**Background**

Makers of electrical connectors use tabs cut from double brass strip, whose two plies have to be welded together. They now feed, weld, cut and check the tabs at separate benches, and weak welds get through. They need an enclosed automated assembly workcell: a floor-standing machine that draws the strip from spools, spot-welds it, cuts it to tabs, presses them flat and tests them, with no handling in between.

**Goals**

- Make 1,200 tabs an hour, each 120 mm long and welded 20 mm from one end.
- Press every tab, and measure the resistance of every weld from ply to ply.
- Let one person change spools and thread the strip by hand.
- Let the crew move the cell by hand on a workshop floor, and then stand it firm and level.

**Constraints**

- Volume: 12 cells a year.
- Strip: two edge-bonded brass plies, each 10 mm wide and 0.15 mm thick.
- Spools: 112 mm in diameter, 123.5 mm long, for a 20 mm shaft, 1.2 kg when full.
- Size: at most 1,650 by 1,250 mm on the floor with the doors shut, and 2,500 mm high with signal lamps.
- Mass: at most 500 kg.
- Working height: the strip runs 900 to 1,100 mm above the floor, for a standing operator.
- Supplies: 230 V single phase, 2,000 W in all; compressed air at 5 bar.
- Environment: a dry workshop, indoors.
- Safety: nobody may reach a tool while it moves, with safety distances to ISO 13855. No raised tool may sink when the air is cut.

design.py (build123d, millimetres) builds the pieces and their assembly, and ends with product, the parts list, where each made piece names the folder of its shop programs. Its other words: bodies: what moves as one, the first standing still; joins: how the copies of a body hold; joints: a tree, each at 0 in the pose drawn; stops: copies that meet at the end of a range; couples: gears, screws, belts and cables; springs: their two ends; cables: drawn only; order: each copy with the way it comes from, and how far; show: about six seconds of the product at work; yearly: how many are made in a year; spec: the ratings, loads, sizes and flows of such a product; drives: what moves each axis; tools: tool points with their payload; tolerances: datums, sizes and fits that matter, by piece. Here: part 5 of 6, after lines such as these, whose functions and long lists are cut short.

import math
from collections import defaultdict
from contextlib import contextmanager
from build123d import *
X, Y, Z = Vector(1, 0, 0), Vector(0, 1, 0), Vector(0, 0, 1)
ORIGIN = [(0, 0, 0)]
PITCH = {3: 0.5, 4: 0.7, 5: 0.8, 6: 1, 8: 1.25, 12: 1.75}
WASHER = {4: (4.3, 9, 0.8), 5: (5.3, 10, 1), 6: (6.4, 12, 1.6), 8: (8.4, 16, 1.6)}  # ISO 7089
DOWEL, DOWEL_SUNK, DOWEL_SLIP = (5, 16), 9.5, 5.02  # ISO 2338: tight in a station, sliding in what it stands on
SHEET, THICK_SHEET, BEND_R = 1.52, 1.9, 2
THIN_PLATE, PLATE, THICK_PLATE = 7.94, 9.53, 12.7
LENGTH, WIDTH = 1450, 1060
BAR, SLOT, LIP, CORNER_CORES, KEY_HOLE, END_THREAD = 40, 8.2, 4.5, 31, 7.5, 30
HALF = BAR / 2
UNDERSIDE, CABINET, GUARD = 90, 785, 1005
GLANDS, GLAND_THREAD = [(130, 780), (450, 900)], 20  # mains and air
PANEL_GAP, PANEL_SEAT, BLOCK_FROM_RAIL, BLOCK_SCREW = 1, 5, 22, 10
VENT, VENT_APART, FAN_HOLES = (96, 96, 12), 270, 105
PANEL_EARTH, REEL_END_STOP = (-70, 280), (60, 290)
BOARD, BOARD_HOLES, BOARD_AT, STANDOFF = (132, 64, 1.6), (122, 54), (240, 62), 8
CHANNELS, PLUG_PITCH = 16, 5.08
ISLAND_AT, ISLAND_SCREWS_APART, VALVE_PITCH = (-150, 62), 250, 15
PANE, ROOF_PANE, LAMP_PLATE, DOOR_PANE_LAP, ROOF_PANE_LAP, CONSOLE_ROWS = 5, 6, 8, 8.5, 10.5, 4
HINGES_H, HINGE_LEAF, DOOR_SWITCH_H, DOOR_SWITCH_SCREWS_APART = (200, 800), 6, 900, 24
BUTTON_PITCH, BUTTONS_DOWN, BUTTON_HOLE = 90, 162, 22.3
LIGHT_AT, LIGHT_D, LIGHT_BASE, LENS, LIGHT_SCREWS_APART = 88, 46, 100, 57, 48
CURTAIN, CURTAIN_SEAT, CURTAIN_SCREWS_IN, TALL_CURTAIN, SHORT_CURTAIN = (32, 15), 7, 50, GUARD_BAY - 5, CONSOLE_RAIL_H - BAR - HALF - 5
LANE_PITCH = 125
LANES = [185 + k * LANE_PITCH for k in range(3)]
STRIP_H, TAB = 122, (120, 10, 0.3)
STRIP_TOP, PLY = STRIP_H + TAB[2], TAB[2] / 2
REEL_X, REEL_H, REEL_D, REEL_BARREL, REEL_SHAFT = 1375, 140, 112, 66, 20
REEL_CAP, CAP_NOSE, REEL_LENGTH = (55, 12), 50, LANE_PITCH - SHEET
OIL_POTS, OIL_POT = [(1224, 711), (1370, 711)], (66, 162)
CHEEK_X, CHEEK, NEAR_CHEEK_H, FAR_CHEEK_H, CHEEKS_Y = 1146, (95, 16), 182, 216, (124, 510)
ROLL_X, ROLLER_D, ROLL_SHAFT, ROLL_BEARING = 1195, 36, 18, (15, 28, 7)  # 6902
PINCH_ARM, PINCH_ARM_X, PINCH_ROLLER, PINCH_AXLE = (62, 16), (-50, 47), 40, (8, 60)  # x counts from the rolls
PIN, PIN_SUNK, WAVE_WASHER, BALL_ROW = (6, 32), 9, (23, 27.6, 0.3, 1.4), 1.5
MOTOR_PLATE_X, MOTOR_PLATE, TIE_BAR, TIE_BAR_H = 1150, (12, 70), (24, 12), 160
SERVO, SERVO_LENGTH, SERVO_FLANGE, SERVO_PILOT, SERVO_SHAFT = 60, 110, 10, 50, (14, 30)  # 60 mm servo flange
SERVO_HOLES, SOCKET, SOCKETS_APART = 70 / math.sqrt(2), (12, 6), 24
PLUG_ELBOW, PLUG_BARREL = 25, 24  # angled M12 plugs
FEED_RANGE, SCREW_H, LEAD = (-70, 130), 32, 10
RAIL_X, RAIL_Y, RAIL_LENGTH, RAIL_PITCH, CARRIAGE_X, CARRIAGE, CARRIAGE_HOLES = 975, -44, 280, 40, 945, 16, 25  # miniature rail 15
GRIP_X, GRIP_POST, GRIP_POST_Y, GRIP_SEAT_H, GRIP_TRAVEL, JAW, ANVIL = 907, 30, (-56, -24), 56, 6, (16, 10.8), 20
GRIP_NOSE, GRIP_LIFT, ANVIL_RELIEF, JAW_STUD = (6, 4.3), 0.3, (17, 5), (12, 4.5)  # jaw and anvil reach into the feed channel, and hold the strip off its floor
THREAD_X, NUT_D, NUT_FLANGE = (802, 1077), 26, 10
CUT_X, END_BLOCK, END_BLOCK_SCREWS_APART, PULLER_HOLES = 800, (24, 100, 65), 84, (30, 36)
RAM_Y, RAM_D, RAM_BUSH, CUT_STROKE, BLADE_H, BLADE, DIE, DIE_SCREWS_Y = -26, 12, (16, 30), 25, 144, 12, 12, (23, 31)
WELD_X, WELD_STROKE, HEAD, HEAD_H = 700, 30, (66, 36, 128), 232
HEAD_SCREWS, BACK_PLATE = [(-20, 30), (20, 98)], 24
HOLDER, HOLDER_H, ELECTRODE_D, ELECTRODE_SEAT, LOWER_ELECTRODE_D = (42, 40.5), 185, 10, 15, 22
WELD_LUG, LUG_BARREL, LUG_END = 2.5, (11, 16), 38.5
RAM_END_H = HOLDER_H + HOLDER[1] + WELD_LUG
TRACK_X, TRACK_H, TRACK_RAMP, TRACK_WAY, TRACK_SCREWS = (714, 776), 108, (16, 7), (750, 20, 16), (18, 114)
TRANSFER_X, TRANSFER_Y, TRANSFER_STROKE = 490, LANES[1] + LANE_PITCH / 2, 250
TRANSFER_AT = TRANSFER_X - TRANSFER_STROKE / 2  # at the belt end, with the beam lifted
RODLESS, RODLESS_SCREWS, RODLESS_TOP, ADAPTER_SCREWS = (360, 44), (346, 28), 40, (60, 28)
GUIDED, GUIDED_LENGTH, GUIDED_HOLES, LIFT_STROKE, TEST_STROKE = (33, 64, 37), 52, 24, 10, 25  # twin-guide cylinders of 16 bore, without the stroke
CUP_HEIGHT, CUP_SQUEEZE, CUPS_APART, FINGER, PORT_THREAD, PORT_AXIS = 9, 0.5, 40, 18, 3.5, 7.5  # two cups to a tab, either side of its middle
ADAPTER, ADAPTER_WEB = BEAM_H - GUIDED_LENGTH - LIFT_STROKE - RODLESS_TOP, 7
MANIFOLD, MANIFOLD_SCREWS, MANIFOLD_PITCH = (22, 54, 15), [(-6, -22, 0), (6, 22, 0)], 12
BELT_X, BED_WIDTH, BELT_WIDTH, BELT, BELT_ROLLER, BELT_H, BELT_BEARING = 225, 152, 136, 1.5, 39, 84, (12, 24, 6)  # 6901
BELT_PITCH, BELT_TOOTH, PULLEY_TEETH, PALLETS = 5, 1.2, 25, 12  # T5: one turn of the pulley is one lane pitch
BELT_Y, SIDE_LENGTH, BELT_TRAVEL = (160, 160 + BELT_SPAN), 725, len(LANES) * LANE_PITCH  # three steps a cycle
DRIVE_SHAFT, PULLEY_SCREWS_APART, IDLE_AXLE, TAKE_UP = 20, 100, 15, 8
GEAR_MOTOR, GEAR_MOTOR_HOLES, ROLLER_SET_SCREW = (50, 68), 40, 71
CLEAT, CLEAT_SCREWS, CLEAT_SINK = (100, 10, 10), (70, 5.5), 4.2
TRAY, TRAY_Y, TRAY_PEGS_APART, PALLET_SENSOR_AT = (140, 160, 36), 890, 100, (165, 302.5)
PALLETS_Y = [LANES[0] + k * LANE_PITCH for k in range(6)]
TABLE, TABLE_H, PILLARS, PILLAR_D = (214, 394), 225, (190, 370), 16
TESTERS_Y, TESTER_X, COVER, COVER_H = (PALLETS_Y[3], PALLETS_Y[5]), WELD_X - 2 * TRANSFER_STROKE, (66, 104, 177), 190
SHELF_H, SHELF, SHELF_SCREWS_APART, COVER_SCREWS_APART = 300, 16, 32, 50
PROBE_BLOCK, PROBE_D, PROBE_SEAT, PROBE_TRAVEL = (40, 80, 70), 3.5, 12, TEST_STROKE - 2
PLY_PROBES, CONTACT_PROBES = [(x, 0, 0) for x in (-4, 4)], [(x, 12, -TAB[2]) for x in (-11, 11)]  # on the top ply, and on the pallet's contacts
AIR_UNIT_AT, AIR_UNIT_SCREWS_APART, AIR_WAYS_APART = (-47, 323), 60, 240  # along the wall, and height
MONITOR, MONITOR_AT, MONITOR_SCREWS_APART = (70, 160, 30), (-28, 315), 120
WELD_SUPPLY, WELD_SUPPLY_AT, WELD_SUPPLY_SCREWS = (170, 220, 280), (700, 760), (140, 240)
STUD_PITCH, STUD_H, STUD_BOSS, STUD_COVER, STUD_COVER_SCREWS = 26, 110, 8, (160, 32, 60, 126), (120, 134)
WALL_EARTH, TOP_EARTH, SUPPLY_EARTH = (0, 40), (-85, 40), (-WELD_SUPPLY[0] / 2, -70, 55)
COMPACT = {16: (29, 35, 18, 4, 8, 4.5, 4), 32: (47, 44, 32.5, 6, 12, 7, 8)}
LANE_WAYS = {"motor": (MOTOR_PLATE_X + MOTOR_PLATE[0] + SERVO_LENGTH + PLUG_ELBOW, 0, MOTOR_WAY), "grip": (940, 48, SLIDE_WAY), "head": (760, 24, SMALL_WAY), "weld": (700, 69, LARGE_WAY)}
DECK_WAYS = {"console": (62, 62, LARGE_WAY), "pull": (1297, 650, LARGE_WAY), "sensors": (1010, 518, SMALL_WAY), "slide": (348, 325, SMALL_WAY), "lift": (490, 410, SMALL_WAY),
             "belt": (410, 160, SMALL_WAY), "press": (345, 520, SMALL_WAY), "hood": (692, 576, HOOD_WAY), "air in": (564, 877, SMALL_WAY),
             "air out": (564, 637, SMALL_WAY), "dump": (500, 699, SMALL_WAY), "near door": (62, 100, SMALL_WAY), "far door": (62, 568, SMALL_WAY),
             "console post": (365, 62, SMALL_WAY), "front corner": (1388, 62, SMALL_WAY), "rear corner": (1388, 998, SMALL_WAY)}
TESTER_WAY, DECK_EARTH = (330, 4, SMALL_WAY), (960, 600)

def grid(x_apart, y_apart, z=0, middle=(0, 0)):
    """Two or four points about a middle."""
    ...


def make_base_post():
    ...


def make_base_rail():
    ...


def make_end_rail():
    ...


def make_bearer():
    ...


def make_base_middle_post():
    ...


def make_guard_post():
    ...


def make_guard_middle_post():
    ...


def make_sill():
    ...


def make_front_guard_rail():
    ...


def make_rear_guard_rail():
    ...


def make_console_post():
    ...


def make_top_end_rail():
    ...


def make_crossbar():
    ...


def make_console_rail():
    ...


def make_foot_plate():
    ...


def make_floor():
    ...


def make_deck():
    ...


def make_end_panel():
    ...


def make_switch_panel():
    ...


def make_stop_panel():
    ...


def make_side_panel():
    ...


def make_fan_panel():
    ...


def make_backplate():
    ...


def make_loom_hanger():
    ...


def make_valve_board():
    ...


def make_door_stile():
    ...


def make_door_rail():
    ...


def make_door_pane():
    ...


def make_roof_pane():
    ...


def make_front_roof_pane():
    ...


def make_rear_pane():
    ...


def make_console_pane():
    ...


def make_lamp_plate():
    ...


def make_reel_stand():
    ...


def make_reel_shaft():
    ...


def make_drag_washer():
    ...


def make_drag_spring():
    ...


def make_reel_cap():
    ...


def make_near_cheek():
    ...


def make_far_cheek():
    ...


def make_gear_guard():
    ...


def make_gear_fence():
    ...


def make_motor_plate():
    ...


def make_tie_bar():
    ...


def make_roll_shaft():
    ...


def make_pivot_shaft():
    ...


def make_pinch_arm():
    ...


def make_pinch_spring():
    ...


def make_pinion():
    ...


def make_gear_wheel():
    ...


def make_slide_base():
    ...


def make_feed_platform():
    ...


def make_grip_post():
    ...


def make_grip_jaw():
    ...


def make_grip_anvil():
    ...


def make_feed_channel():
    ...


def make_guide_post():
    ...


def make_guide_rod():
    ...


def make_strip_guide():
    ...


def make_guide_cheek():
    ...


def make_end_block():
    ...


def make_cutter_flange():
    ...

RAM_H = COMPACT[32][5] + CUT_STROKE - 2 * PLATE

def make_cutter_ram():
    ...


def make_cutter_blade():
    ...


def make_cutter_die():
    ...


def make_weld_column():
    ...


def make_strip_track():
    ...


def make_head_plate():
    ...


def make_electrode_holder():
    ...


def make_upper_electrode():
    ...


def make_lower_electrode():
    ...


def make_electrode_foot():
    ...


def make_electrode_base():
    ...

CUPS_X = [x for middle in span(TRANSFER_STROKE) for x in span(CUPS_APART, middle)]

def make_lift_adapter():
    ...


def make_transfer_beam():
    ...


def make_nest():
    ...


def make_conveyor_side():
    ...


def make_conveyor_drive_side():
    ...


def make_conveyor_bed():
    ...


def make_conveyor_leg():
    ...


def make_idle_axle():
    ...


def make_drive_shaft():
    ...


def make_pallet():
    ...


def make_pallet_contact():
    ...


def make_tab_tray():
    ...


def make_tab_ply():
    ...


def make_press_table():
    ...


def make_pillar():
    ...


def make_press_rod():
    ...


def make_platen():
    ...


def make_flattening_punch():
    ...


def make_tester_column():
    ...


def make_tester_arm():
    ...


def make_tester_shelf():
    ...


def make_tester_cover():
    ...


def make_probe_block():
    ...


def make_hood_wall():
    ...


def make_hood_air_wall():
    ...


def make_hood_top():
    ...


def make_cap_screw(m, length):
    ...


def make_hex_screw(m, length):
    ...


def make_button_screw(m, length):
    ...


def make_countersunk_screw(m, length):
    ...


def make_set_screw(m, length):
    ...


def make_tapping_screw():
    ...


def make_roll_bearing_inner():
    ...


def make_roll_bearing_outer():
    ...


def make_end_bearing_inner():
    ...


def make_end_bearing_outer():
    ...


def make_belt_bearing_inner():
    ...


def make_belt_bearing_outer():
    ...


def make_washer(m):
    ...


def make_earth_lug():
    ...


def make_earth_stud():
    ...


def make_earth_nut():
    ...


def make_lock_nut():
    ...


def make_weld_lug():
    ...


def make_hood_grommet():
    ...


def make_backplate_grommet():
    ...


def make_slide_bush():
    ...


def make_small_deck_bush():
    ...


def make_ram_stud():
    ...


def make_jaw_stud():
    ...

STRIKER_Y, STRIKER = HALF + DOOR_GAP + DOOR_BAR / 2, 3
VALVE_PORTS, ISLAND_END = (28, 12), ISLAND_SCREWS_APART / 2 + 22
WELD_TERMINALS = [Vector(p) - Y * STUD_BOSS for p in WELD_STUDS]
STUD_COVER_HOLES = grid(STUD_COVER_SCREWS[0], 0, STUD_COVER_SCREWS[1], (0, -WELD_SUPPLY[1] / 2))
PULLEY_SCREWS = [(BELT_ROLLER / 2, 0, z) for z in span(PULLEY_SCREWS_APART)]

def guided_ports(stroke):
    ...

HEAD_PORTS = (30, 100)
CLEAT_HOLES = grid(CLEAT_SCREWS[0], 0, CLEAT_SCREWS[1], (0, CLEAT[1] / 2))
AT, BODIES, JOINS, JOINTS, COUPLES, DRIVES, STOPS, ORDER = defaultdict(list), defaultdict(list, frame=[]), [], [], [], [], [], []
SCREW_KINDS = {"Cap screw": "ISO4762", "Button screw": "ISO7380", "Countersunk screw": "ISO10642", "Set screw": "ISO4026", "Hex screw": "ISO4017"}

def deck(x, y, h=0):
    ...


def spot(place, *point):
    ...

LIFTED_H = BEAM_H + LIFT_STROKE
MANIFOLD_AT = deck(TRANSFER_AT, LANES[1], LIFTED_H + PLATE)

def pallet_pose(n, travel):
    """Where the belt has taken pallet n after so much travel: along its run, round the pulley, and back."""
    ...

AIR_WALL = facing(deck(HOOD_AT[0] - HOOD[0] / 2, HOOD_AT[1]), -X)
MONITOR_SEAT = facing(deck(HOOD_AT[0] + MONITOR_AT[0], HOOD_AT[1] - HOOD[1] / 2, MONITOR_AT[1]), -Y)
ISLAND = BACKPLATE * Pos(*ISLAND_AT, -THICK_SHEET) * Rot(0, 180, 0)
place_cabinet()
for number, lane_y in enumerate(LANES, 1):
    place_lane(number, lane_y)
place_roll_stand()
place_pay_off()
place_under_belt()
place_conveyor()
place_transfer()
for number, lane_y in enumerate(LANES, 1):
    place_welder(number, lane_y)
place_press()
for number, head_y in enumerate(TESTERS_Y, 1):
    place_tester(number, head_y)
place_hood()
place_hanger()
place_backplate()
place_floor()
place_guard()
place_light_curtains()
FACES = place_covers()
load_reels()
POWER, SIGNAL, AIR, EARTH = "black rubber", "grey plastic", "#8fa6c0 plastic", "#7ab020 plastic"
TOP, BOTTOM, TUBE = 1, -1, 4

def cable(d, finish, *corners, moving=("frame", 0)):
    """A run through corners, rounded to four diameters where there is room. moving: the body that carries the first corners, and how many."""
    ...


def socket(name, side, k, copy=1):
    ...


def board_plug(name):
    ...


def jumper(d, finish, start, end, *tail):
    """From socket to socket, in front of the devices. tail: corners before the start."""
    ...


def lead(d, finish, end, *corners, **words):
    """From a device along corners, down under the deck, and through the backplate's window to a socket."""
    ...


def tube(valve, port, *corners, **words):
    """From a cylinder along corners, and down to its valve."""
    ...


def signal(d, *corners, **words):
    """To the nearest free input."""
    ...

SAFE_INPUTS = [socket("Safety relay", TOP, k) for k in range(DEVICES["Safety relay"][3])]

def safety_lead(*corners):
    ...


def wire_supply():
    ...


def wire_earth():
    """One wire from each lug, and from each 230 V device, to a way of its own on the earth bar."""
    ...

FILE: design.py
def servo_leads(plugs, n, way, sideways):
    """Power and encoder leads, from a motor's two plugs through a way in the deck to drive n."""
    for k, (plug, d, finish) in enumerate(zip(plugs, (7, 6), (POWER, SIGNAL))):
        start, drop = spot(plug, PLUG_BARREL, 0, PLUG_ELBOW), deck(way[0], way[1] + sideways * (k - 0.5), 60)
        lead(d, finish, socket("Servo drive", TOP, k, n), start, *([(start.X, start.Y, drop.Z + 40 + 20 * k), drop] if start.Z > drop.Z else []))

def wire_lane(n, lane):
    def at(x, y, h):
        return deck(x, lane + y, h)

    servo_leads(AT["Servo plug"][2 * n:], n, (LANE_WAYS["motor"][0], lane), SOCKETS_APART)
    (grip_x, grip_y, _), (head_x, head_y, _), slide = LANE_WAYS["grip"], LANE_WAYS["head"], (f"feed {n}", 3)

    def through_track(x, y):
        return at(TRACK_WAY[0] + x, TRACK_WAY[1] + y, HOLDER_H - 15), at(TRACK_WAY[0] + x, TRACK_WAY[1] + y, TRACK_H - 15), at(head_x + x, head_y + y, 50)

    def rolling_loop(y, h):
        return at(GRIP_X, y, h), at(GRIP_X + 110, y, h), at(GRIP_X + 110, y, 24), at(grip_x, y, 24)

    for port in (0, 1):
        h, x = GRIP_SEAT_H + (7, COMPACT[16][1] + 3)[port], head_x + 5 * port - 2.5
        tube(f"grip {n}", port, at(GRIP_X, COMPACT[16][0] / 2 + 12, h), *rolling_loop(grip_y + 5 * port, h), moving=slide)
        tube(f"weld {n}", port, at(WELD_X + HEAD[0] / 2 + 12, 8, HEAD_H + HEAD_PORTS[port]), at(x, 8, HEAD_H + HEAD_PORTS[port]), at(x, 8, HEAD_H - 15), *through_track(x - head_x, 0))
        h = -2 * PLATE - (COMPACT[32][1] + CUT_STROKE - 7, 7)[port]
        tube(f"cutter {n}", port, at(CUT_X + COMPACT[32][0] / 2 + 12, RAM_Y, h), at(CUT_X + 55 + 8 * port, RAM_Y, h))
    signal(3, at(GRIP_X, COMPACT[16][0] / 2, GRIP_SEAT_H + 22), *rolling_loop(grip_y - 5, GRIP_SEAT_H + 22), moving=slide)
    signal(3, at(WELD_X + HEAD[0] / 2, 13, HEAD_H + 12), at(head_x, 13, HEAD_H + 12), at(head_x, 13, HEAD_H - 15), *through_track(0, 4.5))
    signal(3, at(CUT_X + COMPACT[32][0] / 2, RAM_Y + 12, -45), at(CUT_X + 45, RAM_Y + 12, -45))
    for k, body in enumerate((f"weld {n}", "frame")):
        lug, stud = (spot(AT["Weld lug"][i], LUG_END, 0, LUG_BARREL[0] / 2) for i in (2 * n - 1 - k, 2 * (len(LANES) + n - 1) + k))
        y, z = LANE_WAYS["weld"][1] + 5 - 10 * k, -20 * (5 - n) - 10 * k
        way = DECK_WAYS["hood"][0] + 0.4 * (stud.X - WELD_SUPPLY_AT[0]), DECK_WAYS["hood"][1] + 5
        cable(8, POWER, lug, (lug.X, lane + y, lug.Z), at(WELD_X, y, z), deck(*way, z), deck(*way, 35), deck(stud.X, stud.Y, 35), stud, moving=(body, 2))
    # The oil line passes behind the slides' travel, lies on the screw's support, and drips on the thread.
    x, y, h, over = CHEEK_X - 3, OIL_POTS[0][1] + 8 - 4 * n, 70 - 5 * n, SCREW_H + 17.5
    cable(3, "bright steel", deck(OIL_POTS[0][0] - OIL_POT[0] / 2, y, h), deck(x, y, h), at(x, 0, h), at(THREAD_X[1] + 24, 0, over), at(THREAD_X[1] - 19, 0, over))
    (x, y, _), top, along = DECK_WAYS["sensors"], TIE_BAR_H + TIE_BAR[1] + 12, MOTOR_PLATE_X + 4 * n - 8
    signal(3, at(along, 0, top), at(along, 0, top + 13), deck(along, y - 50, top + 13), deck(along - 40, y + 4 * n - 8, top + 13), deck(along - 40, y + 4 * n - 8, 20), deck(x, y + 4 * n - 8, 20))


def wire_stations():
    servo_leads(AT["Servo plug"], 4, DECK_WAYS["pull"], 12)
    signal(4, deck(*PALLET_SENSOR_AT, -25))
    cable(6, "clear", *[deck(x + s * OIL_POT[0] / 2, y, 25) for (x, y), s in zip(OIL_POTS, (1, -1))])
    lead(6, POWER, socket("Belt driver", TOP, 1), deck(BELT_X + BED_WIDTH / 2 + THIN_PLATE + GEAR_MOTOR[1] + SOCKET[1], BELT_Y[0], BELT_H), deck(*DECK_WAYS["belt"][:2], BELT_H))
    (slide_x, slide_y, _), (lift_x, lift_y, _), (press_x, press_y, _) = (DECK_WAYS[name] for name in ("slide", "lift", "press"))
    cap, lift_h, press_face = TRANSFER_X + 7.5 - RODLESS[0] / 2, RODLESS_TOP + ADAPTER, BELT_X + COMPACT[32][0] / 2

    def rolling_loop(start, x, y):
        bend = lift_x + 60
        return start, start + X * 25, (bend, start.Y, start.Z), deck(bend, lift_y + y, 30), deck(lift_x + x, lift_y + y, 30)

    def over_table(x, side, h):
        return deck(x, LANES[1], h), deck(x, press_y + side, h), deck(press_x, press_y + side, h)

    for port in (0, 1):
        h = 16 + 12 * port
        tube("transfer", port, deck(cap, TRANSFER_Y - RODLESS[1] / 2 - 12, h), deck(cap, slide_y, h), deck(slide_x + 6 * port - 3, slide_y, h))
        tube("lift", port, *rolling_loop(deck(TRANSFER_AT + 12, TRANSFER_Y, lift_h) + guided_ports(LIFT_STROKE)[port], 0, 10 * port - 5), moving=("transfer", 2))
    signal(2.5, deck(slide_x, TRANSFER_Y - 16, 9), deck(slide_x, slide_y + 5, 9))
    switch = deck(TRANSFER_AT + GUIDED[0] / 2, TRANSFER_Y, lift_h + (GUIDED[2] + LIFT_STROKE) / 2)
    signal(3, switch + Y * 8, *rolling_loop(switch, 4, 0)[1:], moving=("transfer", 2))  # it starts beside the check valve's line
    top = TABLE_H + COMPACT[32][1] + 100 - 7
    tube("press", 0, deck(press_face + 12, LANES[1], TABLE_H + 7), *over_table(press_face + 40, -5, TABLE_H + 7))
    tube("press", 1, deck(press_face + 12, LANES[1], top), deck(press_face + 30, LANES[1], top), *over_table(press_face + 30, 0, TABLE_H + 12))
    signal(3, deck(press_face, LANES[1] + 10, TABLE_H + 45), deck(press_face + 24, LANES[1] + 10, TABLE_H + 45), *over_table(press_face + 24, 5, TABLE_H + 12))
    hub = MANIFOLD_AT + Z * MANIFOLD[2] / 2
    over = hub + (45, MANIFOLD[1] / 2 + 18, 8)
    tube("vacuum", 0, hub + Y * MANIFOLD[1] / 2, (hub.X, over.Y, hub.Z + 2), over, *rolling_loop(deck(over.X, over.Y, STRIP_H - 10), -5, 0), moving=("lift", 5))
    for k, lane in enumerate(LANES, -1):
        for s in (-1, 1):
            tee, elbow = (deck(TRANSFER_AT + s * x, lane - FINGER / 2 - PORT_AXIS, LIFTED_H + PLATE / 2) for x in CUPS_X[2:])
            port = hub + (s * MANIFOLD[0] / 2, k * MANIFOLD_PITCH, 0)
            cable(TUBE, AIR, port, port + X * s * 15, (port.X + s * (15 if k else 35), tee.Y, port.Z), tee - X * s * 35, tee - X * s * 12, moving=("lift", 5))
            cable(TUBE, AIR, tee + X * s * 12, elbow - X * s * 12, moving=("lift", 2))
    for n, y in enumerate(TESTERS_Y, 1):
        x, face = TESTER_WAY[0], TESTER_X + GUIDED[0] / 2
        for port, (_, _, down) in enumerate(guided_ports(TEST_STROKE)):
            tube(f"test {n}", port, deck(face + 12, y, SHELF_H - down), deck(x + 3 - 6 * port, y, SHELF_H - down))
        signal(3, deck(face, y + 8, SHELF_H - 30), deck(x + 3, y + 8, SHELF_H - 30))
        sheath = deck(TESTER_X + PROBE_BLOCK[0] / 2 + 16, y + 8, COVER_H + 15)
        lead(4, SIGNAL, socket("Ohmmeter", TOP, n - 1), sheath, deck(x - 3, y + 8, COVER_H + 15), moving=(f"test {n}", 1))
        cores = ("red plastic", "orange plastic", "black plastic", "blue plastic")  # current and sense of the top ply, then of the bottom ply
        for k, colour in enumerate(cores):
            tail = spot(AT["Test probe"][len(cores) * (n - 1) + k], 0, 0, PROBE_SEAT + 0.6)
            row = tail + (3, 1.3 * k - 2, 1.4) if k < len(PLY_PROBES) else Vector(tail.X, y + 1.3 * k - 2, tail.Z + TAB[2] + 1.4)
            cable(1.2, colour, tail, row, (sheath.X - 8, row.Y, row.Z), sheath - X * 8, sheath, moving=(f"test {n}", 5))


def wire_hood():
    def through_wall(way, s):
        along = AIR_UNIT_AT[0] + s * AIR_WAYS_APART / 2
        return spot(AIR_WALL, AIR_UNIT_AT[0] + s * 95, AIR_UNIT_AT[1], 32), spot(AIR_WALL, along, AIR_UNIT_AT[1], 32), deck(*DECK_WAYS[way][:2], AIR_UNIT_AT[1]), (*DECK_WAYS[way][:2], 700)

    inlet, (x, y, _), front = spot(ISLAND, -ISLAND_END, 28, 24), DECK_WAYS["hood"], WELD_SUPPLY_AT[1] - WELD_SUPPLY[1] / 2
    cable(8, AIR, *through_wall("air in", -1), (*GLANDS[1], 560), (*GLANDS[1], UNDERSIDE - SHEET - 25))
    cable(8, AIR, *through_wall("air out", 1), inlet + Y * 90, inlet)
    lead(3, SIGNAL, board_plug("valves") + (10, (CHANNELS - 1) * PLUG_PITCH / 2, 0), spot(AIR_WALL, AIR_UNIT_AT[0] + 58, AIR_UNIT_AT[1] - 68, 33))
    lead(3, SIGNAL, socket("Safety relay", BOTTOM, 9), spot(AIR_WALL, AIR_UNIT_AT[0] + 58, AIR_UNIT_AT[1] - 68, 42))  # the dump valve's position switch
    h = STUD_COVER_SCREWS[1] + 20
    lead(8, POWER, socket("Contactor", BOTTOM, 0), deck(x + 20, front, h), deck(x + 20, y - 25, h))
    signal(5, deck(x, front, h), deck(x, y - 25, h))
    back = MONITOR_SEAT.position
    signal(4, back - Z * 2.2, back + (0, 45, -2.2), deck(x - 25, y - 25, 100))
    cable(4, SIGNAL, back + Z * 2.2, back + (0, 80, 2.2), deck(back.X, back.Y + 80, h), deck(back.X, front, h))


def wire_guard():
    (x, y, _), console = DECK_WAYS["console"], FACES["Console pane"]

    def behind_post(start, dx, dy, way="console"):
        over = Vector(DECK_WAYS[way][0] + dx, DECK_WAYS[way][1] + dy, start.Z)
        return start, (start.X, over.Y, start.Z), over

    start, reset, stop = (behind_post(spot(console, k * BUTTON_PITCH, -BUTTONS_DOWN, -PANE - 42), 4, 4 + 5 * k) for k in (-1, 0, 1))
    signal(5, *behind_post(spot(console, -65, -45, -45), -6, 0))
    signal(4, *start)
    safety_lead(*reset)
    safety_lead(*stop)
    jumper(4, SIGNAL, spot(FACES["Stop panel"], *REEL_END_STOP, -SHEET - 42), SAFE_INPUTS.pop(0))
    signal(5, deck(LIGHT_AT, LIGHT_AT, GUARD + LAMP_PLATE + 60), deck(LIGHT_AT, LIGHT_AT, GUARD - HALF), deck(x - 4, y - 10, GUARD - 70))
    for door, seat in zip(("far door", "near door"), AT["Door switch"]):
        safety_lead(spot(seat, STRIKER_Y, -22, 6), spot(seat, STRIKER_Y, 100 - DOOR_SWITCH_H, 6), deck(*DECK_WAYS[door][:2], 30))
    ways = (("console post", 4, 0), ("front corner", -4, -4), ("console", -3, 7), ("console post", -4, 0), ("front corner", 4, 4), ("rear corner", 0, 0))
    for seat, (way, dx, dy) in zip(AT["Front curtain"] + AT["Console curtain"] + AT["End curtain"], ways):
        middle = spot(seat, 0, 0, CURTAIN[1] / 2)
        safety_lead(*behind_post(deck(middle.X, middle.Y + math.copysign(CURTAIN[0] / 2, WIDTH / 2 - middle.Y), BAR + 5), dx, dy, way))


wire_supply()
wire_earth()
wire_guard()
for number, lane_y in enumerate(LANES, 1):
    wire_lane(number, lane_y)
wire_stations()
wire_hood()


# ---------------------------------------------------------------- pieces

def made(material, finish, *names, **words):
    return {name: {"folder": name.lower().replace(" ", "_"), "material": material, "finish": finish, **words} for name in names}


def threads(m, depth, points=ORIGIN, way=Z, male=False, pitch=None):
    return [{"male": male, "d": m, "pitch": pitch or PITCH[m], "from": Vector(p), "to": Vector(p) + way * depth} for p in points]


def bought(name, material, parts):
    """parts: {piece: (finish, grams, threads ...)}"""
    return {piece: {"bought": name, "material": material, "finish": finish, "grams": grams, "threads": sum(cut, [])} for piece, (finish, grams, *cut) in parts.items()}


def compact_cylinder(piece, bore, stroke, grams, rod_grams, valves="flow controls"):
    _, length, apart, thread, _, shoulder, rod_thread = COMPACT[bore]
    return bought(f"compact air cylinder {bore} x {stroke}, inside thread M{rod_thread}, with {valves} and two end switches", "aluminium",
                  {piece: ("aluminium", grams, threads(thread, 2 * thread, grid(apart, apart, length + stroke), -Z)),
                   piece + " rod": ("stainless steel", rod_grams, threads(rod_thread, rod_thread + 6, [(0, 0, length + stroke + shoulder)], -Z))})


def guided_cylinder(piece, stroke, grams, yoke_grams, valves="flow controls"):
    return bought(f"twin-guide air cylinder 16 x {stroke}, with {valves} and two end switches", "aluminium",
                  {piece: ("aluminium", grams, threads(5, 12, grid(0, GUIDED_HOLES))),
                   piece + " yoke": ("grey steel", yoke_grams, threads(5, 10, grid(0, GUIDED_HOLES, GUIDED_LENGTH + stroke), -Z))})


ALUMINIUM, GREY, DARK_GREY, VIOLET, PALE_BLUE = "aluminium 6061-T6", "#8c8c8c paint", "#555555 paint", "#7775a3 paint", "#9da1b8 paint"
CUP = "push-on nitrile suction cup, 8 across, on a brass stem M5"
LIGHT_CURTAIN = "safety light curtain type 4, 14 mm, 24 V 3 W, sender or receiver"
PIECES = {
    **made("aluminium 6063-T6", "#858585 anodised aluminium", "Base post", "Base rail", "End rail", "Bearer", "Base middle post", "Guard post", "Guard middle post", "Console post",
           "Sill", "Front guard rail", "Rear guard rail", "Top end rail", "Crossbar", "Console rail"),
    **made("aluminium 6063-T6", "#82869c anodised aluminium", "Door stile", "Door rail"),
    **made("PC", "clear", "Door pane", "Rear pane", "Front roof pane", "Console pane", "Lamp plate"),
    **made("acrylic", "clear", "Roof pane"),
    **made("mild steel S235", PALE_BLUE, "Deck"),
    **made("mild steel S235", "zinc steel", "Foot plate", "Cutter flange"),
    **made("mild steel S235", DARK_GREY, "Weld column"),
    **made("galvanised steel DX51D", "zinc steel", "Floor", "Backplate", "Loom hanger", "Tab tray"),
    **made("stainless steel 304", "stainless steel", "Drag washer"),
    **made("spring steel", "grey steel", "Pinch spring", "Drag spring"),
    **made("steel DC01", VIOLET, "End panel", "Switch panel", "Stop panel", "Side panel", "Fan panel"),
    **made("steel DC01", "#7c7f94 paint", "Hood top", "Hood wall", "Hood air wall"),
    **made("steel DC01", GREY, "Gear guard", "Gear fence"),
    **made("steel DC01", "#27482a paint", "Tester cover"),
    **made(ALUMINIUM, "#27482a anodised aluminium", "Tester arm"),
    **made(ALUMINIUM, "#8c8c8c anodised aluminium", "Reel stand", "Reel cap", "Pinch arm", "Near cheek", "Far cheek", "Motor plate", "Tie bar", "Guide post", "Strip guide", "Guide cheek", "End block",
           "Feed channel", "Conveyor leg"),
    **made(ALUMINIUM, "#a4a4a4 anodised aluminium", "Slide base", "Feed platform"),
    **made(ALUMINIUM, "#5c5c5c anodised aluminium", "Grip post"),
    **made(ALUMINIUM, "#d0d0d0 anodised aluminium", "Press table", "Pillar", "Platen", "Tester column", "Tester shelf", "Conveyor bed"),
    **made(ALUMINIUM, "#9da1b8 anodised aluminium", "Lift adapter", "Transfer beam", "Nest", "Strip track"),
    **made(ALUMINIUM, "#a8cc8c anodised aluminium", "Conveyor side", "Conveyor drive side"),
    **made(ALUMINIUM, "#06385a anodised aluminium", "Head plate"),
    **made("hardened shaft steel", "ground steel", "Reel shaft", "Guide rod", "Press rod", "Pivot shaft", "Idle axle"),
    **made("hardened shaft steel", "ground steel", "Cutter ram", threads=threads(8, 15) + threads(6, 11, [(0, 0, BLADE_H - RAM_H)], -Z)),
    **made("steel C45", "grey steel", "Pinion", "Gear wheel", "Drive shaft", "Roll shaft"),
    **made("tool steel O1", "grey steel", "Grip jaw", threads=threads(4, JAW_STUD[1] + 0.5)),
    **made("tool steel O1", "grey steel", "Grip anvil", "Cutter blade", "Cutter die", "Flattening punch"),
    **made("phosphor bronze", "#6b431a bronze", "Electrode holder", "Electrode foot"),
    **made("copper", "#4a1c18 copper", "Upper electrode", "Lower electrode"),  # electrode copper CuCr1Zr
    **made("phenolic laminate", "#5c2e04 plastic", "Electrode base"),
    **made("acetal (POM)", "#8588a0 plastic", "Pallet"),
    **made("brass C360", "nickel", "Pallet contact"),
    **made("acetal (POM)", "#28484e plastic", "Probe block"),
    **made("FR4", "green plastic", "Valve board"),
    **{name: {"bought": f"{SCREW_KINDS[kind]} {size}", "finish": "zinc steel"} for name in AT for kind, _, size in [name.split(",")[0].rpartition(" ")] if kind in SCREW_KINDS},
    **{f"{size} bearing {part}": {"bought": f"BEARING {number}", "finish": "blackened steel"} for size, number in (("Roll", 6902), ("End", 608), ("Belt", 6901)) for part in ("inner", "outer")},
    "Tapping screw 4.2x9.5": {"bought": "TAPPING 4.2x9.5"},
    **{ply: {"bought": "brass strip of two edge-bonded plies 10 x 0.15, 120 long", "material": "brass", "finish": "brass", "grams": 1.5, "prop": True} for ply in ("Tab", "Tab top ply")},
    **{f"Washer M{m}": {"bought": f"ISO7089 M{m}"} for m in WASHER},
    "Ram stud": {"bought": "ROD M8x25"},
    "Jaw stud": {"bought": f"ROD M4x{JAW_STUD[0]}"},
    "Earth screw": {"bought": "ISO4762 M6x10", "finish": "zinc steel"},
    "Earth stud": {"bought": "STUD M6x12", "finish": "#70708c paint"},  # its head is coated with the sheet, its thread and the lug's seat are masked
    "Earth nut": {"bought": "ISO4032 M6"},
    "Lock nut": {"bought": "ISO10511 M4"},
    **bought("toothed ring terminal M6, 2.5 mm2, tinned", "copper", {"Earth lug": ("zinc steel", 1.5)}),
    **bought("tubular cable lug with long palm, 25 mm2, M8, tinned", "copper", {"Weld lug": ("zinc steel", 16)}),
    **bought("open grommet, groove 14 x 1.5, bore 10", "rubber", {"Hood grommet": ("grey rubber", 0.9)}),
    **bought("open grommet, groove 40 x 2, bore 32", "rubber", {"Backplate grommet": ("grey rubber", 5.5)}),
    **bought("membrane grommet IP54, groove 20 x 16.5", "rubber", {"Slide bush": ("grey rubber", 3.9)}),
    **bought("membrane grommet IP54, groove 25 x 9.5", "rubber", {"Small deck bush": ("grey rubber", 3.8)}),
    **bought("membrane grommet IP54, groove 32 x 9.5", "rubber", {"Large deck bush": ("grey rubber", 5.1)}),
    **bought("membrane grommet IP54, groove 40 x 9.5", "rubber", {"Motor deck bush": ("grey rubber", 6.8)}),
    **bought("membrane grommet IP54, groove 100 x 9.5", "rubber", {"Hood deck bush": ("grey rubber", 22)}),
    **bought("grommet strip for 2 mm sheet, cut to length", "rubber EPDM", {"Backplate trim": ("grey rubber", 30), "Hanger trim": ("grey rubber", 40)}),
    "Foot nut": {"bought": "ISO4032 M12"},
    **{name: {"bought": f"ISO2338 {d}x{length}"} for name, (d, length) in (("Guide pin", PIN), ("Pinch axle", PINCH_AXLE), ("Dowel", DOWEL))},
    **bought("hardened dowel pin 6 m6 x 20, steel, ISO 8734", "hardened steel, 60 HRC", {"Bending pin": ("ground steel", 4.44)}),
    "Wave washer": {"bought": "wave spring washer for bearing 6001, 27.6 x 23 x 0.3, 40 N", "material": "spring steel", "finish": "bright steel", "grams": 0.43, "flexible": True},
    **bought("slit clamp collar 10 x 24 x 9", "steel", {"Clamp collar": ("blackened steel", 25)}),
    "Standoff": {"bought": f"STANDOFF M3x{STANDOFF}"},
    **bought("central bolt M12 x 30 for profile 40, slot 8", "steel", {"Central bolt": ("zinc steel", 30, threads(12, END_THREAD - LIP - 0.5, [(0, 0, -END_THREAD)], male=True))}),
    **bought("hammer nut for profile 40, slot 8, M6, steel", "steel", {"Hammer nut": ("zinc steel", 4.6, threads(6, 7.2, [(0, 0, 2.2)], -Z))}),
    **bought("hammer nut for slot 6, M5, steel", "steel", {"Door hammer nut": ("zinc steel", 1.3, threads(5, 4.5, [(0, 0, 1)], -Z))}),
    **bought("quarter-turn panel mounting clip, slot 8, M5, die-cast", "zinc", {"Panel block": ("#858585 zinc", 60, threads(5, 2 * (HALF - PANEL_SEAT), [(HALF - PANEL_SEAT, 0, BLOCK_SCREW)], -X))}),
    **bought("end cap for profile 40", "PA6", {"Post cap": ("#858585 plastic", 4.5)}),
    **bought("one-piece steel machine foot M12 x 80, plate 60, 500 kg", "steel", {"Levelling foot": ("zinc steel", 190, threads(12, 80, [(0, 0, 24)], male=True))}),
    **bought("heavy twin-wheel swivel castor, top plate 84 x 84, two wheels 50 x 25 polyurethane, 250 kg", "steel", {"Castor fork": ("zinc steel", 350), "Castor wheel": ("black plastic", 70)}),
    **bought("snap-in recessed pull 78 x 32", "ABS", {"End pull": ("#aaa8d8 plastic", 10), "Side pull": ("#44445a plastic", 10)}),
    **bought("snap-in closed finger cup 44 x 101, for a 5 mm pane", "ABS", {"Door pull": ("#44445a plastic", 14)}),
    **bought("snap-in blanking cap 82 x 32", "ABS", {"Cover cap": ("#442c48 plastic", 5)}),
    **bought("snap-in vent grille 102 x 102", "ABS", {"Vent cover": ("#44445a plastic", 16)}),
    **bought("axial fan 120 x 120 x 25, 24 V 4 W, 135 m3/h, with threaded spacers", "PBT-GF30", {"Fan": ("black plastic", 172, threads(5, 12, grid(FAN_HOLES, FAN_HOLES), -Z))}),
    **bought("rotary main switch 230 V 16 A, two poles, in a snap-in recess", "PA6", {"Main switch": ("#9492c4 plastic", 160)}),
    **bought("cable gland M20 x 1.5 with lock nut", "PA6", {"Cable gland": ("grey plastic", 10, threads(GLAND_THREAD, 10, way=-Z, male=True, pitch=1.5)),
                                                          "Gland nut": ("grey plastic", 2, threads(GLAND_THREAD, 6, pitch=1.5))}),
    **bought("profile hinge 40 / 30, die-cast", "zinc", {"Hinge frame leaf": ("#858585 paint", 60), "Hinge door leaf": ("#858585 paint", 50)}),
    **bought("magnetic door safety switch with holding magnet, 24 V, 2 NC", "PA6", {"Door switch": ("grey plastic", 90)}),
    **bought("quarter-turn coded magnet clip, slot 6", "PA6", {"Door striker": ("grey plastic", 5)}),
    **bought(f"{LIGHT_CURTAIN}, {TALL_CURTAIN} high, flat", "aluminium", {"Front curtain": ("#858585 paint", 620)}),
    **bought(f"{LIGHT_CURTAIN}, {SHORT_CURTAIN:g} high, flat", "aluminium", {"Console curtain": ("#858585 paint", 180)}),
    **bought(f"{LIGHT_CURTAIN}, {TALL_CURTAIN} high, edgewise", "aluminium", {"End curtain": ("#858585 paint", 620)}),
    **bought("touch panel 8 inch, 24 V 8 W", "ABS", {"Touch panel": ("black plastic", 120), "Touch panel back": ("#70727c plastic", 620), "Touch glass": ("#7fae8e plastic", 85)}),
    **bought("mounting clip for a touch panel", "ABS", {"Panel clamp": ("dark grey plastic", 6)}),
    **bought("push button 22 mm, raised, 1 NO, 24 V", "PA6", {"Button collar": ("chrome", 14, threads(22, 22, [(0, 0, -22)], male=True, pitch=1.5)), "Start button": ("#0a7a14 plastic", 4),
                                                            "Reset button": ("#d0d000 plastic", 4), "Button contacts": ("#a0a2b0 plastic", 22, threads(22, 22, way=-Z, pitch=1.5))}),
    **bought("latching emergency stop 22 mm, 40 mm domed head, 2 NC, 24 V", "PA6", {"Stop collar": ("#a81010 plastic", 14, threads(22, 22, [(0, 0, -22)], male=True, pitch=1.5)),
                                                                                  "Stop mushroom": ("#a80000 plastic", 14), "Stop contacts": ("#a82020 plastic", 32, threads(22, 22, way=-Z, pitch=1.5))}),
    **bought("stack light 46 mm, three tiers, LED 24 V 3 W, on a pole", "PC", {"Stack light pole": ("#a4a6b0 plastic", 130), "Lens ring": ("#a4a6b0 plastic", 7), "Green lens": ("#06501a plastic", 43),
                                                                            "Amber lens": ("#c05c00 plastic", 43), "Red lens": ("#780404 plastic", 43), "Stack light cap": ("#a0a0a0 plastic", 15)}),
    **bought("mounting rail EN 60715, 35 x 7.5, 700 long", "steel", {"DIN rail": ("zinc steel", 260)}),
    **bought("mounting rail EN 60715, 35 x 7.5, 370 long", "steel", {"Short DIN rail": ("zinc steel", 137)}),
    **bought("terminal blocks L, N and PE, 2.5 mm2, rail clip", "PA6", {"Mains terminals": ("grey plastic", 50)}),
    **bought("earth terminal block, 24 ways, 2.5 mm2, rail clip", "PA6", {"Earth bar": (EARTH, 250)}),
    **bought("four-wire micro-ohmmeter module 24 V, 1 A test current, two channels, rail clip", "ABS", {"Ohmmeter": ("grey plastic", 240)}),
    **bought("circuit breaker 230 V 10 A with 30 mA residual current trip, two poles, rail clip", "PA6", {"Breaker": ("white plastic", 230)}),
    **bought("contactor 230 V 18 A, coil 24 V, with mirror contact, rail clip", "PA6", {"Contactor": ("grey plastic", 360)}),
    **bought("power supply 230 V to 24 V 10 A 240 W, rail clip", "aluminium", {"Power supply": ("aluminium", 1000)}),
    **bought("configurable safety relay 24 V, 20 inputs, 4 safe outputs of 2 A, rail clip", "PA6", {"Safety relay": ("yellow plastic", 380)}),
    **bought("programmable controller 24 V, 48 inputs, 24 outputs, 5 axes, rail clip", "ABS", {"Controller": ("dark grey plastic", 750)}),
    **bought("terminal blocks, 12 three-tier ways, with earth terminals and 2 A fuses, rail clip", "PA6", {"Terminal strip": ("grey plastic", 220)}),
    **bought("servo drive 230 V 400 W, 2.8 A, 8.5 A peak, with safe torque off", "ABS", {"Servo drive": ("black plastic", 900)}),
    **bought("brushless motor driver 24 V 5 A, rail clip", "ABS", {"Belt driver": ("black plastic", 200)}),
    **bought("valve island, fifteen 5/2 solenoid valves 24 V 1 W, with vacuum ejector", "aluminium", {"Valve island": ("aluminium", 2000, threads(5, 12, grid(ISLAND_SCREWS_APART, 0)))}),
    **bought("air service unit G1/4: filter regulator, oiler and monitored dump valve 24 V", "aluminium", {"Air service unit": ("#55576a paint", 850, threads(5, 11, grid(AIR_UNIT_SCREWS_APART, 0)))}),
    **bought("weld current monitor 24 V", "ABS", {"Weld monitor": ("#1c4a74 plastic", 400, threads(5, 12, grid(0, MONITOR_SCREWS_APART)))}),
    **bought("capacitor discharge weld supply 230 V 600 W, three outputs M8, current sensor, bank discharged when switched off", "steel",
             {"Weld supply": ("dark grey paint", 18000, threads(8, 16, WELD_TERMINALS, Y), threads(5, 11, STUD_COVER_HOLES, Y), threads(6, 12, [SUPPLY_EARTH], X))}),
    **bought("terminal cover for six M8 studs", "PC", {"Terminal cover": ("dark grey plastic", 75)}),
    **bought("photoelectric sensor M12 x 1, 24 V, with lock nut", "brass", {"Pallet sensor": ("chrome", 30, threads(12, 25, way=-Z, male=True, pitch=1)), "Sensor nut": ("chrome", 4.6, threads(12, 4, pitch=1))}),
    **bought("photoelectric sensor 24 V", "ABS", {"Strip sensor": ("#787878 plastic", 40)}),
    **bought(f"spool {REEL_D} x {REEL_LENGTH:.1f}, bore {REEL_SHAFT}, with two edge-bonded brass plies 10 x {PLY}, wound 30 wide in its middle", "ABS",
             {"Reel": ("#c86c04 plastic", 1200)}),  # weighed full, drawn empty
    **bought("drip-feed oil reservoir 0.4 l with lid", "aluminium", {"Oil pot": (GREY, 400, threads(8, 14)), "Oil pot lid": ("#d0d000 plastic", 50)}),
    **bought(f"polyurethane feed roller {ROLLER_D} x 70, bore {ROLL_SHAFT}, with clamp hub", "aluminium", {"Feed roller": ("#a8a8a8 plastic", 110)}),
    **bought(f"polyurethane roller {ROLLER_D} x {PINCH_ROLLER} on ball bearings, bore {PINCH_AXLE[0]}", "aluminium", {"Pinch roller": ("#a8a8a8 plastic", 75), "Pinch roller hub": ("bright steel", 20)}),
    **bought(f"toothed pulley T5, {PULLEY_TEETH} teeth, {BELT_WIDTH} wide, bore {DRIVE_SHAFT}", "aluminium", {"Drive pulley": ("aluminium", 310, threads(5, (BELT_ROLLER - DRIVE_SHAFT) / 2, PULLEY_SCREWS, -X))}),
    **bought(f"toothed idler T5, {PULLEY_TEETH} teeth, {BELT_WIDTH} wide, on ball bearings, bore {IDLE_AXLE}", "aluminium", {"Idle pulley": ("aluminium", 300), "Idle pulley hub": ("aluminium", 90)}),
    **bought("AC servo motor 60 mm, 230 V 400 W, 1.27 N m, 3000 rpm, 17-bit absolute encoder", "steel",
             {"Servo stator": ("#6c6c6c paint", 950, threads(*SOCKET, grid(SOCKETS_APART, 0, -SERVO_LENGTH), -Z, male=True, pitch=1)), "Servo rotor": ("bright steel", 380)}),
    **bought("angled keyed plug M12, moulded on its lead", "PA6", {"Servo plug": ("dark grey plastic", 14, threads(SOCKET[0], SOCKET[1] - 1, [(0, 0, 1)], pitch=1))}),
    **bought("brushless planetary gear motor 24 V 20 W, 60 rpm, 2 N m, with encoder", "steel", {"Gear motor": ("#c0c000 paint", 560), "Gear motor shaft": ("bright steel", 30)}),
    **bought(f"profile rail and carriage miniature 15, long, {RAIL_LENGTH} long, 6.37 kN", "bearing steel",
             {"Feed rail": ("ground steel", 297), "Feed carriage": ("ground steel", 92, threads(3, 4, grid(CARRIAGE_HOLES, CARRIAGE_HOLES, CARRIAGE), -Z))}),
    **bought(f"ball screw and nut 12 x {LEAD}, thread {THREAD_X[1] - THREAD_X[0]} long, 4 kN", "bearing steel",
             {"Ball screw": ("bright steel", 275, threads(10, 11, [(0, 0, -35)], male=True, pitch=1)), "Ball nut": ("grey steel", 165)}),
    **bought("fixed support unit 10 mm, paired angular contact ball bearings and lock nut", "steel",
             {"Screw support": ("grey steel", 330), "Screw support inner": ("bright steel", 38, threads(10, 9, [(33, 0, SCREW_H)], -X, pitch=1))}),
    **bought("buffer ring 35 x 22 x 8, polyurethane 90 Shore A", "TPU", {"Front buffer": ("grey rubber", 5.6)}),
    **bought("buffer ring 28 x 20 x 15, polyurethane 90 Shore A", "TPU", {"Rear buffer": ("grey rubber", 5.4)}),
    **bought("jaw coupling 30 x 34 with clamp hubs, bores 8 and 14, 7 N m", "aluminium", {"Coupling": ("aluminium", 50)}),
    **bought("sintered bronze bush 12 x 16 x 30", "sintered bronze", {"Ram bush": ("bronze", 18)}),
    **bought("flanged brass guide bush 12 x 20 x 35, graphite plugged", "brass", {"Press bush": ("#b4aa14 brass", 120)}),
    **bought("spacer sleeve 8.4 x 14 x 6", "steel", {"Press spacer": ("zinc steel", 4.6)}),
    **compact_cylinder("Grip cylinder", 16, 10, 81, 14),
    **compact_cylinder("Cutter cylinder", 32, CUT_STROKE, 314, 52, "flow controls, hand-vented pilot check valve"),
    **compact_cylinder("Press cylinder", 32, 100, 490, 118, "flow controls, hand-vented pilot check valve"),
    **guided_cylinder("Guided cylinder", TEST_STROKE, 310, 130, "flow controls, hand-vented pilot check valve"),
    **guided_cylinder("Lift cylinder", LIFT_STROKE, 245, 112, "flow controls, hand-vented pilot check valve"),
    **bought(f"guided rodless air cylinder 20 x {TRANSFER_STROKE}, with flow controls and two end switches", "aluminium",
             {"Rodless cylinder": ("aluminium", 850), "Rodless carriage": ("aluminium", 190, threads(5, 10, grid(*ADAPTER_SCREWS, RODLESS_TOP), -Z))}),
    **bought(CUP, "rubber NBR", {"Suction cup": ("black rubber", 0.2)}),
    **bought(CUP, "brass", {"Cup stem": ("brass", 1.8, threads(5, PORT_THREAD, male=True))}),
    **bought("push-in manifold, six ways, for 4 mm tube", "aluminium", {"Vacuum manifold": ("aluminium", 42)}),
    **bought("push-in elbow M5 with vacuum-saving valve, for 4 mm tube", "brass", {"Vacuum fitting": ("#20a048 plastic", 5, threads(5, PORT_THREAD, way=-Z, male=True))}),
    **bought("push-in tee M5 with vacuum-saving valve, for 4 mm tube", "brass", {"Vacuum tee": ("#20a048 plastic", 6, threads(5, PORT_THREAD, way=-Z, male=True))}),
    **bought(f"resistance weld head, air cylinder 32 x {WELD_STROKE + 5}, with force spring, insulated ram, hand-vented pilot check valve and end switches", "aluminium",
             {"Weld head": ("#006464 paint", 900, threads(6, 14, [(x, HEAD[1] / 2, z) for x, z in HEAD_SCREWS], -Y)), "Force lock ring": ("#b0b000 paint", 20), "Force knob": ("black plastic", 30),
              "Weld ram": ("ground steel", 170, threads(8, 12, [(0, 0, RAM_END_H - HEAD_H)], -Z, male=True))}),
    **bought("spring test probe with 3.5 mm receptacle", "brass", {"Test probe": ("brass", 1)}),
    **bought(f"endless toothed belt T5 x {PALLETS * LANE_PITCH}, {BELT_WIDTH} wide, steel cords, with {PALLETS} welded cleats", "TPU",
             {"Belt": ("#a8cc8c plastic", 560), "Belt cleat": ("#a8cc8c plastic", 13, threads(4, CLEAT[1], CLEAT_HOLES, -Y))}),
}

def each_lane(**moves):
    return {f"{name} {n}": value for name, value in moves.items() for n in range(1, len(LANES) + 1)}


def belt_steps():
    """Three steps of one lane pitch, which bring three empty pallets under the lanes; the test heads probe after each."""
    run, moves, last = BELT_Y[1] - PALLETS_Y[-1], [], 0
    for start in range(0, BELT_TRAVEL, LANE_PITCH):
        for travel in (start + run, start + run + LANE_PITCH / 2, start + LANE_PITCH):
            pallets = {axis: value for n in range(1, PALLETS + 1) for axis, value in pallet_pose(n, travel).items()}
            moves.append({"move": {"belt": 360 * travel / LANE_PITCH, **pallets}, "seconds": (travel - last) / LANE_PITCH, "steady": True})
            last = travel
        moves += [{"move": {"test 1": down, "test 2": down}, "seconds": 0.15} for down in (PROBE_TRAVEL, 0)]
    return moves


def copies(piece, places):
    return [place * piece for place in places]


if __name__ == "__main__":
    assembly = Compound(children=[
        *copies(make_base_post(), AT["Base post"]),  # Base post
        *copies(make_base_rail(), AT["Base rail"]),  # Base rail
        *copies(make_end_rail(), AT["End rail"]),  # End rail
        *copies(make_bearer(), AT["Bearer"]),  # Bearer
        *copies(make_base_middle_post(), AT["Base middle post"]),  # Base middle post
        *copies(make_guard_post(), AT["Guard post"]),  # Guard post
        *copies(make_guard_middle_post(), AT["Guard middle post"]),  # Guard middle post
        *copies(make_console_post(), AT["Console post"]),  # Console post
        *copies(make_sill(), AT["Sill"]),  # Sill
        *copies(make_front_guard_rail(), AT["Front guard rail"]),  # Front guard rail
        *copies(make_rear_guard_rail(), AT["Rear guard rail"]),  # Rear guard rail
        *copies(make_top_end_rail(), AT["Top end rail"]),  # Top end rail
        *copies(make_crossbar(), AT["Crossbar"]),  # Crossbar
        *copies(make_console_rail(), AT["Console rail"]),  # Console rail
        *copies(make_door_stile(), AT["Door stile"]),  # Door stile
        *copies(make_door_rail(), AT["Door rail"]),  # Door rail
        *copies(make_door_pane(), AT["Door pane"]),  # Door pane
        *copies(make_rear_pane(), AT["Rear pane"]),  # Rear pane
        *copies(make_console_pane(), AT["Console pane"]),  # Console pane
        *copies(make_lamp_plate(), AT["Lamp plate"]),  # Lamp plate
        *copies(make_roof_pane(), AT["Roof pane"]),  # Roof pane
        *copies(make_front_roof_pane(), AT["Front roof pane"]),  # Front roof pane
        *copies(make_deck(), AT["Deck"]),  # Deck
        *copies(make_foot_plate(), AT["Foot plate"]),  # Foot plate
        *copies(make_cutter_flange(), AT["Cutter flange"]),  # Cutter flange
        *copies(make_weld_column(), AT["Weld column"]),  # Weld column
        *copies(make_floor(), AT["Floor"]),  # Floor
        *copies(make_backplate(), AT["Backplate"]),  # Backplate
        *copies(make_loom_hanger(), AT["Loom hanger"]),  # Loom hanger
        *copies(make_tab_tray(), AT["Tab tray"]),  # Tab tray
        *copies(make_drag_washer(), AT["Drag washer"]),  # Drag washer
        *copies(make_pinch_spring(), AT["Pinch spring"]),  # Pinch spring
        *copies(make_drag_spring(), AT["Drag spring"]),  # Drag spring
        *copies(make_end_panel(), AT["End panel"]),  # End panel
        *copies(make_switch_panel(), AT["Switch panel"]),  # Switch panel
        *copies(make_stop_panel(), AT["Stop panel"]),  # Stop panel
        *copies(make_side_panel(), AT["Side panel"]),  # Side panel
        *copies(make_fan_panel(), AT["Fan panel"]),  # Fan panel
        *copies(make_hood_top(), AT["Hood top"]),  # Hood top
        *copies(make_hood_wall(), AT["Hood wall"]),  # Hood wall
        *copies(make_hood_air_wall(), AT["Hood air wall"]),  # Hood air wall
        *copies(make_gear_guard(), AT["Gear guard"]),  # Gear guard
        *copies(make_gear_fence(), AT["Gear fence"]),  # Gear fence
        *copies(make_tester_cover(), AT["Tester cover"]),  # Tester cover
        *copies(make_tester_arm(), AT["Tester arm"]),  # Tester arm
        *copies(make_reel_stand(), AT["Reel stand"]),  # Reel stand
        *copies(make_reel_cap(), AT["Reel cap"]),  # Reel cap
        *copies(make_pinch_arm(), AT["Pinch arm"]),  # Pinch arm
        *copies(make_near_cheek(), AT["Near cheek"]),  # Near cheek
        *copies(make_far_cheek(), AT["Far cheek"]),  # Far cheek
        *copies(make_motor_plate(), AT["Motor plate"]),  # Motor plate
        *copies(make_tie_bar(), AT["Tie bar"]),  # Tie bar
        *copies(make_guide_post(), AT["Guide post"]),  # Guide post
        *copies(make_strip_guide(), AT["Strip guide"]),  # Strip guide
        *copies(make_guide_cheek(), AT["Guide cheek"]),  # Guide cheek
        *copies(make_end_block(), AT["End block"]),  # End block
        *copies(make_conveyor_leg(), AT["Conveyor leg"]),  # Conveyor leg
        *copies(make_slide_base(), AT["Slide base"]),  # Slide base
        *copies(make_feed_platform(), AT["Feed platform"]),  # Feed platform
        *copies(make_grip_post(), AT["Grip post"]),  # Grip post
        *copies(make_press_table(), AT["Press table"]),  # Press table
        *copies(make_pillar(), AT["Pillar"]),  # Pillar
        *copies(make_platen(), AT["Platen"]),  # Platen
        *copies(make_tester_column(), AT["Tester column"]),  # Tester column
        *copies(make_tester_shelf(), AT["Tester shelf"]),  # Tester shelf
        *copies(make_conveyor_bed(), AT["Conveyor bed"]),  # Conveyor bed
        *copies(make_lift_adapter(), AT["Lift adapter"]),  # Lift adapter
        *copies(make_transfer_beam(), AT["Transfer beam"]),  # Transfer beam
        *copies(make_nest(), AT["Nest"]),  # Nest
        *copies(make_strip_track(), AT["Strip track"]),  # Strip track
        *copies(make_conveyor_side(), AT["Conveyor side"]),  # Conveyor side
        *copies(make_conveyor_drive_side(), AT["Conveyor drive side"]),  # Conveyor drive side
        *copies(make_head_plate(), AT["Head plate"]),  # Head plate
        *copies(make_reel_shaft(), AT["Reel shaft"]),  # Reel shaft
        *copies(make_guide_rod(), AT["Guide rod"]),  # Guide rod
        *copies(make_press_rod(), AT["Press rod"]),  # Press rod
        *copies(make_pivot_shaft(), AT["Pivot shaft"]),  # Pivot shaft
        *copies(make_idle_axle(), AT["Idle axle"]),  # Idle axle
        *copies(make_cutter_ram(), AT["Cutter ram"]),  # Cutter ram
        *copies(make_pinion(), AT["Pinion"]),  # Pinion
        *copies(make_gear_wheel(), AT["Gear wheel"]),  # Gear wheel
        *copies(make_drive_shaft(), AT["Drive shaft"]),  # Drive shaft
        *copies(make_roll_shaft(), AT["Roll shaft"]),  # Roll shaft
        *copies(make_grip_jaw(), AT["Grip jaw"]),  # Grip jaw
        *copies(make_grip_anvil(), AT["Grip anvil"]),  # Grip anvil
        *copies(make_feed_channel(), AT["Feed channel"]),  # Feed channel
        *copies(make_cutter_blade(), AT["Cutter blade"]),  # Cutter blade
        *copies(make_cutter_die(), AT["Cutter die"]),  # Cutter die
        *copies(make_flattening_punch(), AT["Flattening punch"]),  # Flattening punch
        *copies(make_electrode_holder(), AT["Electrode holder"]),  # Electrode holder
        *copies(make_electrode_foot(), AT["Electrode foot"]),  # Electrode foot
        *copies(make_upper_electrode(), AT["Upper electrode"]),  # Upper electrode
        *copies(make_lower_electrode(), AT["Lower electrode"]),  # Lower electrode
        *copies(make_electrode_base(), AT["Electrode base"]),  # Electrode base
        *copies(make_pallet(), AT["Pallet"]),  # Pallet
        *copies(make_pallet_contact(), AT["Pallet contact"]),  # Pallet contact
        *copies(make_probe_block(), AT["Probe block"]),  # Probe block
        *copies(make_valve_board(), AT["Valve board"]),  # Valve board
        *copies(make_countersunk_screw(6, 20), AT["Countersunk screw M6x20"]),  # Countersunk screw M6x20
        *copies(make_cap_screw(4, 12), AT["Cap screw M4x12, thread lock"]),  # Cap screw M4x12, thread lock
        *copies(make_cap_screw(5, 40), AT["Cap screw M5x40, thread lock"]),  # Cap screw M5x40, thread lock
        *copies(make_cap_screw(3, 12), AT["Cap screw M3x12"]),  # Cap screw M3x12
        *copies(make_cap_screw(5, 20), AT["Cap screw M5x20, thread lock"]),  # Cap screw M5x20, thread lock
        *copies(make_cap_screw(3, 50), AT["Cap screw M3x50, thread lock"]),  # Cap screw M3x50, thread lock
        *copies(make_cap_screw(3, 10), AT["Cap screw M3x10, thread lock"]),  # Cap screw M3x10, thread lock
        *copies(make_cap_screw(4, 20), AT["Cap screw M4x20, thread lock"]),  # Cap screw M4x20, thread lock
        *copies(make_set_screw(4, 8), AT["Set screw M4x8, thread lock"]),  # Set screw M4x8, thread lock
        *copies(make_cap_screw(5, 30), AT["Cap screw M5x30"]),  # Cap screw M5x30
        *copies(make_cap_screw(4, 16), AT["Cap screw M4x16, thread lock"]),  # Cap screw M4x16, thread lock
        *copies(make_countersunk_screw(6, 20), AT["Countersunk screw M6x20, thread lock"]),  # Countersunk screw M6x20, thread lock
        *copies(make_cap_screw(6, 20), AT["Cap screw M6x20, thread lock"]),  # Cap screw M6x20, thread lock
        *copies(make_set_screw(4, 6), AT["Set screw M4x6, thread lock"]),  # Set screw M4x6, thread lock
        *copies(make_set_screw(12, 12), AT["Set screw M12x12, thread lock"]),  # Set screw M12x12, thread lock
        *copies(make_cap_screw(5, 20), AT["Cap screw M5x20"]),  # Cap screw M5x20
        *copies(make_cap_screw(3, 6), AT["Cap screw M3x6, thread lock"]),  # Cap screw M3x6, thread lock
        *copies(make_cap_screw(4, 16), AT["Cap screw M4x16"]),  # Cap screw M4x16
        *copies(make_cap_screw(6, 20), AT["Cap screw M6x20"]),  # Cap screw M6x20
        *copies(make_set_screw(8, 20), AT["Set screw M8x20, thread lock"]),  # Set screw M8x20, thread lock
        *copies(make_cap_screw(8, 20), AT["Cap screw M8x20"]),  # Cap screw M8x20
        *copies(make_cap_screw(4, 8), AT["Cap screw M4x8"]),  # Cap screw M4x8
        *copies(make_set_screw(5, 8), AT["Set screw M5x8, thread lock"]),  # Set screw M5x8, thread lock
        *copies(make_hex_screw(8, 20), AT["Hex screw M8x20"]),  # Hex screw M8x20
        *copies(make_cap_screw(5, 16), AT["Cap screw M5x16"]),  # Cap screw M5x16
        *copies(make_cap_screw(5, 40), AT["Cap screw M5x40"]),  # Cap screw M5x40
        *copies(make_cap_screw(5, 16), AT["Cap screw M5x16, thread lock"]),  # Cap screw M5x16, thread lock
        *copies(make_cap_screw(4, 25), AT["Cap screw M4x25, thread lock"]),  # Cap screw M4x25, thread lock
        *copies(make_cap_screw(8, 25), AT["Cap screw M8x25, thread lock"]),  # Cap screw M8x25, thread lock
        *copies(make_cap_screw(6, 25), AT["Cap screw M6x25"]),  # Cap screw M6x25
        *copies(make_set_screw(4, 12), AT["Set screw M4x12, thread lock"]),  # Set screw M4x12, thread lock
        *copies(make_cap_screw(6, 30), AT["Cap screw M6x30"]),  # Cap screw M6x30
        *copies(make_cap_screw(8, 20), AT["Cap screw M8x20, thread lock"]),  # Cap screw M8x20, thread lock
        *copies(make_button_screw(5, 10), AT["Button screw M5x10"]),  # Button screw M5x10
        *copies(make_cap_screw(8, 16), AT["Cap screw M8x16"]),  # Cap screw M8x16
        *copies(make_button_screw(5, 12), AT["Button screw M5x12"]),  # Button screw M5x12
        *copies(make_cap_screw(6, 12), AT["Cap screw M6x12"]),  # Cap screw M6x12
        *copies(make_cap_screw(3, 6), AT["Cap screw M3x6"]),  # Cap screw M3x6
        *copies(make_cap_screw(6, 35), AT["Cap screw M6x35"]),  # Cap screw M6x35
        *copies(make_cap_screw(4, 20), AT["Cap screw M4x20"]),  # Cap screw M4x20
        *copies(make_cap_screw(6, 16), AT["Cap screw M6x16"]),  # Cap screw M6x16
        *copies(make_button_screw(6, 16), AT["Button screw M6x16, thread lock"]),  # Button screw M6x16, thread lock
        *copies(make_countersunk_screw(5, 12), AT["Countersunk screw M5x12, thread lock"]),  # Countersunk screw M5x12, thread lock
        *copies(make_countersunk_screw(3, 10), AT["Countersunk screw M3x10, thread lock"]),  # Countersunk screw M3x10, thread lock
        *copies(make_countersunk_screw(4, 16), AT["Countersunk screw M4x16, thread lock"]),  # Countersunk screw M4x16, thread lock
        *copies(make_countersunk_screw(6, 16), AT["Countersunk screw M6x16"]),  # Countersunk screw M6x16
        *copies(make_button_screw(5, 16), AT["Button screw M5x16"]),  # Button screw M5x16
        *copies(make_button_screw(6, 16), AT["Button screw M6x16"]),  # Button screw M6x16
        *copies(make_cap_screw(8, 70), AT["Cap screw M8x70"]),  # Cap screw M8x70
        *copies(make_roll_bearing_inner(), AT["Roll bearing inner"]),  # Roll bearing inner
        *copies(make_roll_bearing_outer(), AT["Roll bearing outer"]),  # Roll bearing outer
        *copies(make_end_bearing_inner(), AT["End bearing inner"]),  # End bearing inner
        *copies(make_end_bearing_outer(), AT["End bearing outer"]),  # End bearing outer
        *copies(make_belt_bearing_inner(), AT["Belt bearing inner"]),  # Belt bearing inner
        *copies(make_belt_bearing_outer(), AT["Belt bearing outer"]),  # Belt bearing outer
        *copies(make_tapping_screw(), AT["Tapping screw 4.2x9.5"]),  # Tapping screw 4.2x9.5
        *copies(make_tab_ply(), AT["Tab"]),  # Tab
        *copies(make_tab_ply(), AT["Tab top ply"]),  # Tab top ply
        *copies(make_washer(4), AT["Washer M4"]),  # Washer M4
        *copies(make_washer(5), AT["Washer M5"]),  # Washer M5
        *copies(make_washer(6), AT["Washer M6"]),  # Washer M6
        *copies(make_washer(8), AT["Washer M8"]),  # Washer M8
        *copies(make_ram_stud(), AT["Ram stud"]),  # Ram stud
        *copies(make_jaw_stud(), AT["Jaw stud"]),  # Jaw stud
        *copies(make_cap_screw(6, 10), AT["Earth screw"]),  # Earth screw
        *copies(make_earth_stud(), AT["Earth stud"]),  # Earth stud
        *copies(make_earth_nut(), AT["Earth nut"]),  # Earth nut
        *copies(make_lock_nut(), AT["Lock nut"]),  # Lock nut
        *copies(make_earth_lug(), AT["Earth lug"]),  # Earth lug
        *copies(make_weld_lug(), AT["Weld lug"]),  # Weld lug
        *copies(make_hood_grommet(), AT["Hood grommet"]),  # Hood grommet
        *copies(make_backplate_grommet(), AT["Backplate grommet"]),  # Backplate grommet
        *copies(make_slide_bush(), AT["Slide bush"]),  # Slide bush
        *copies(make_small_deck_bush(), AT["Small deck bush"]),  # Small deck bush
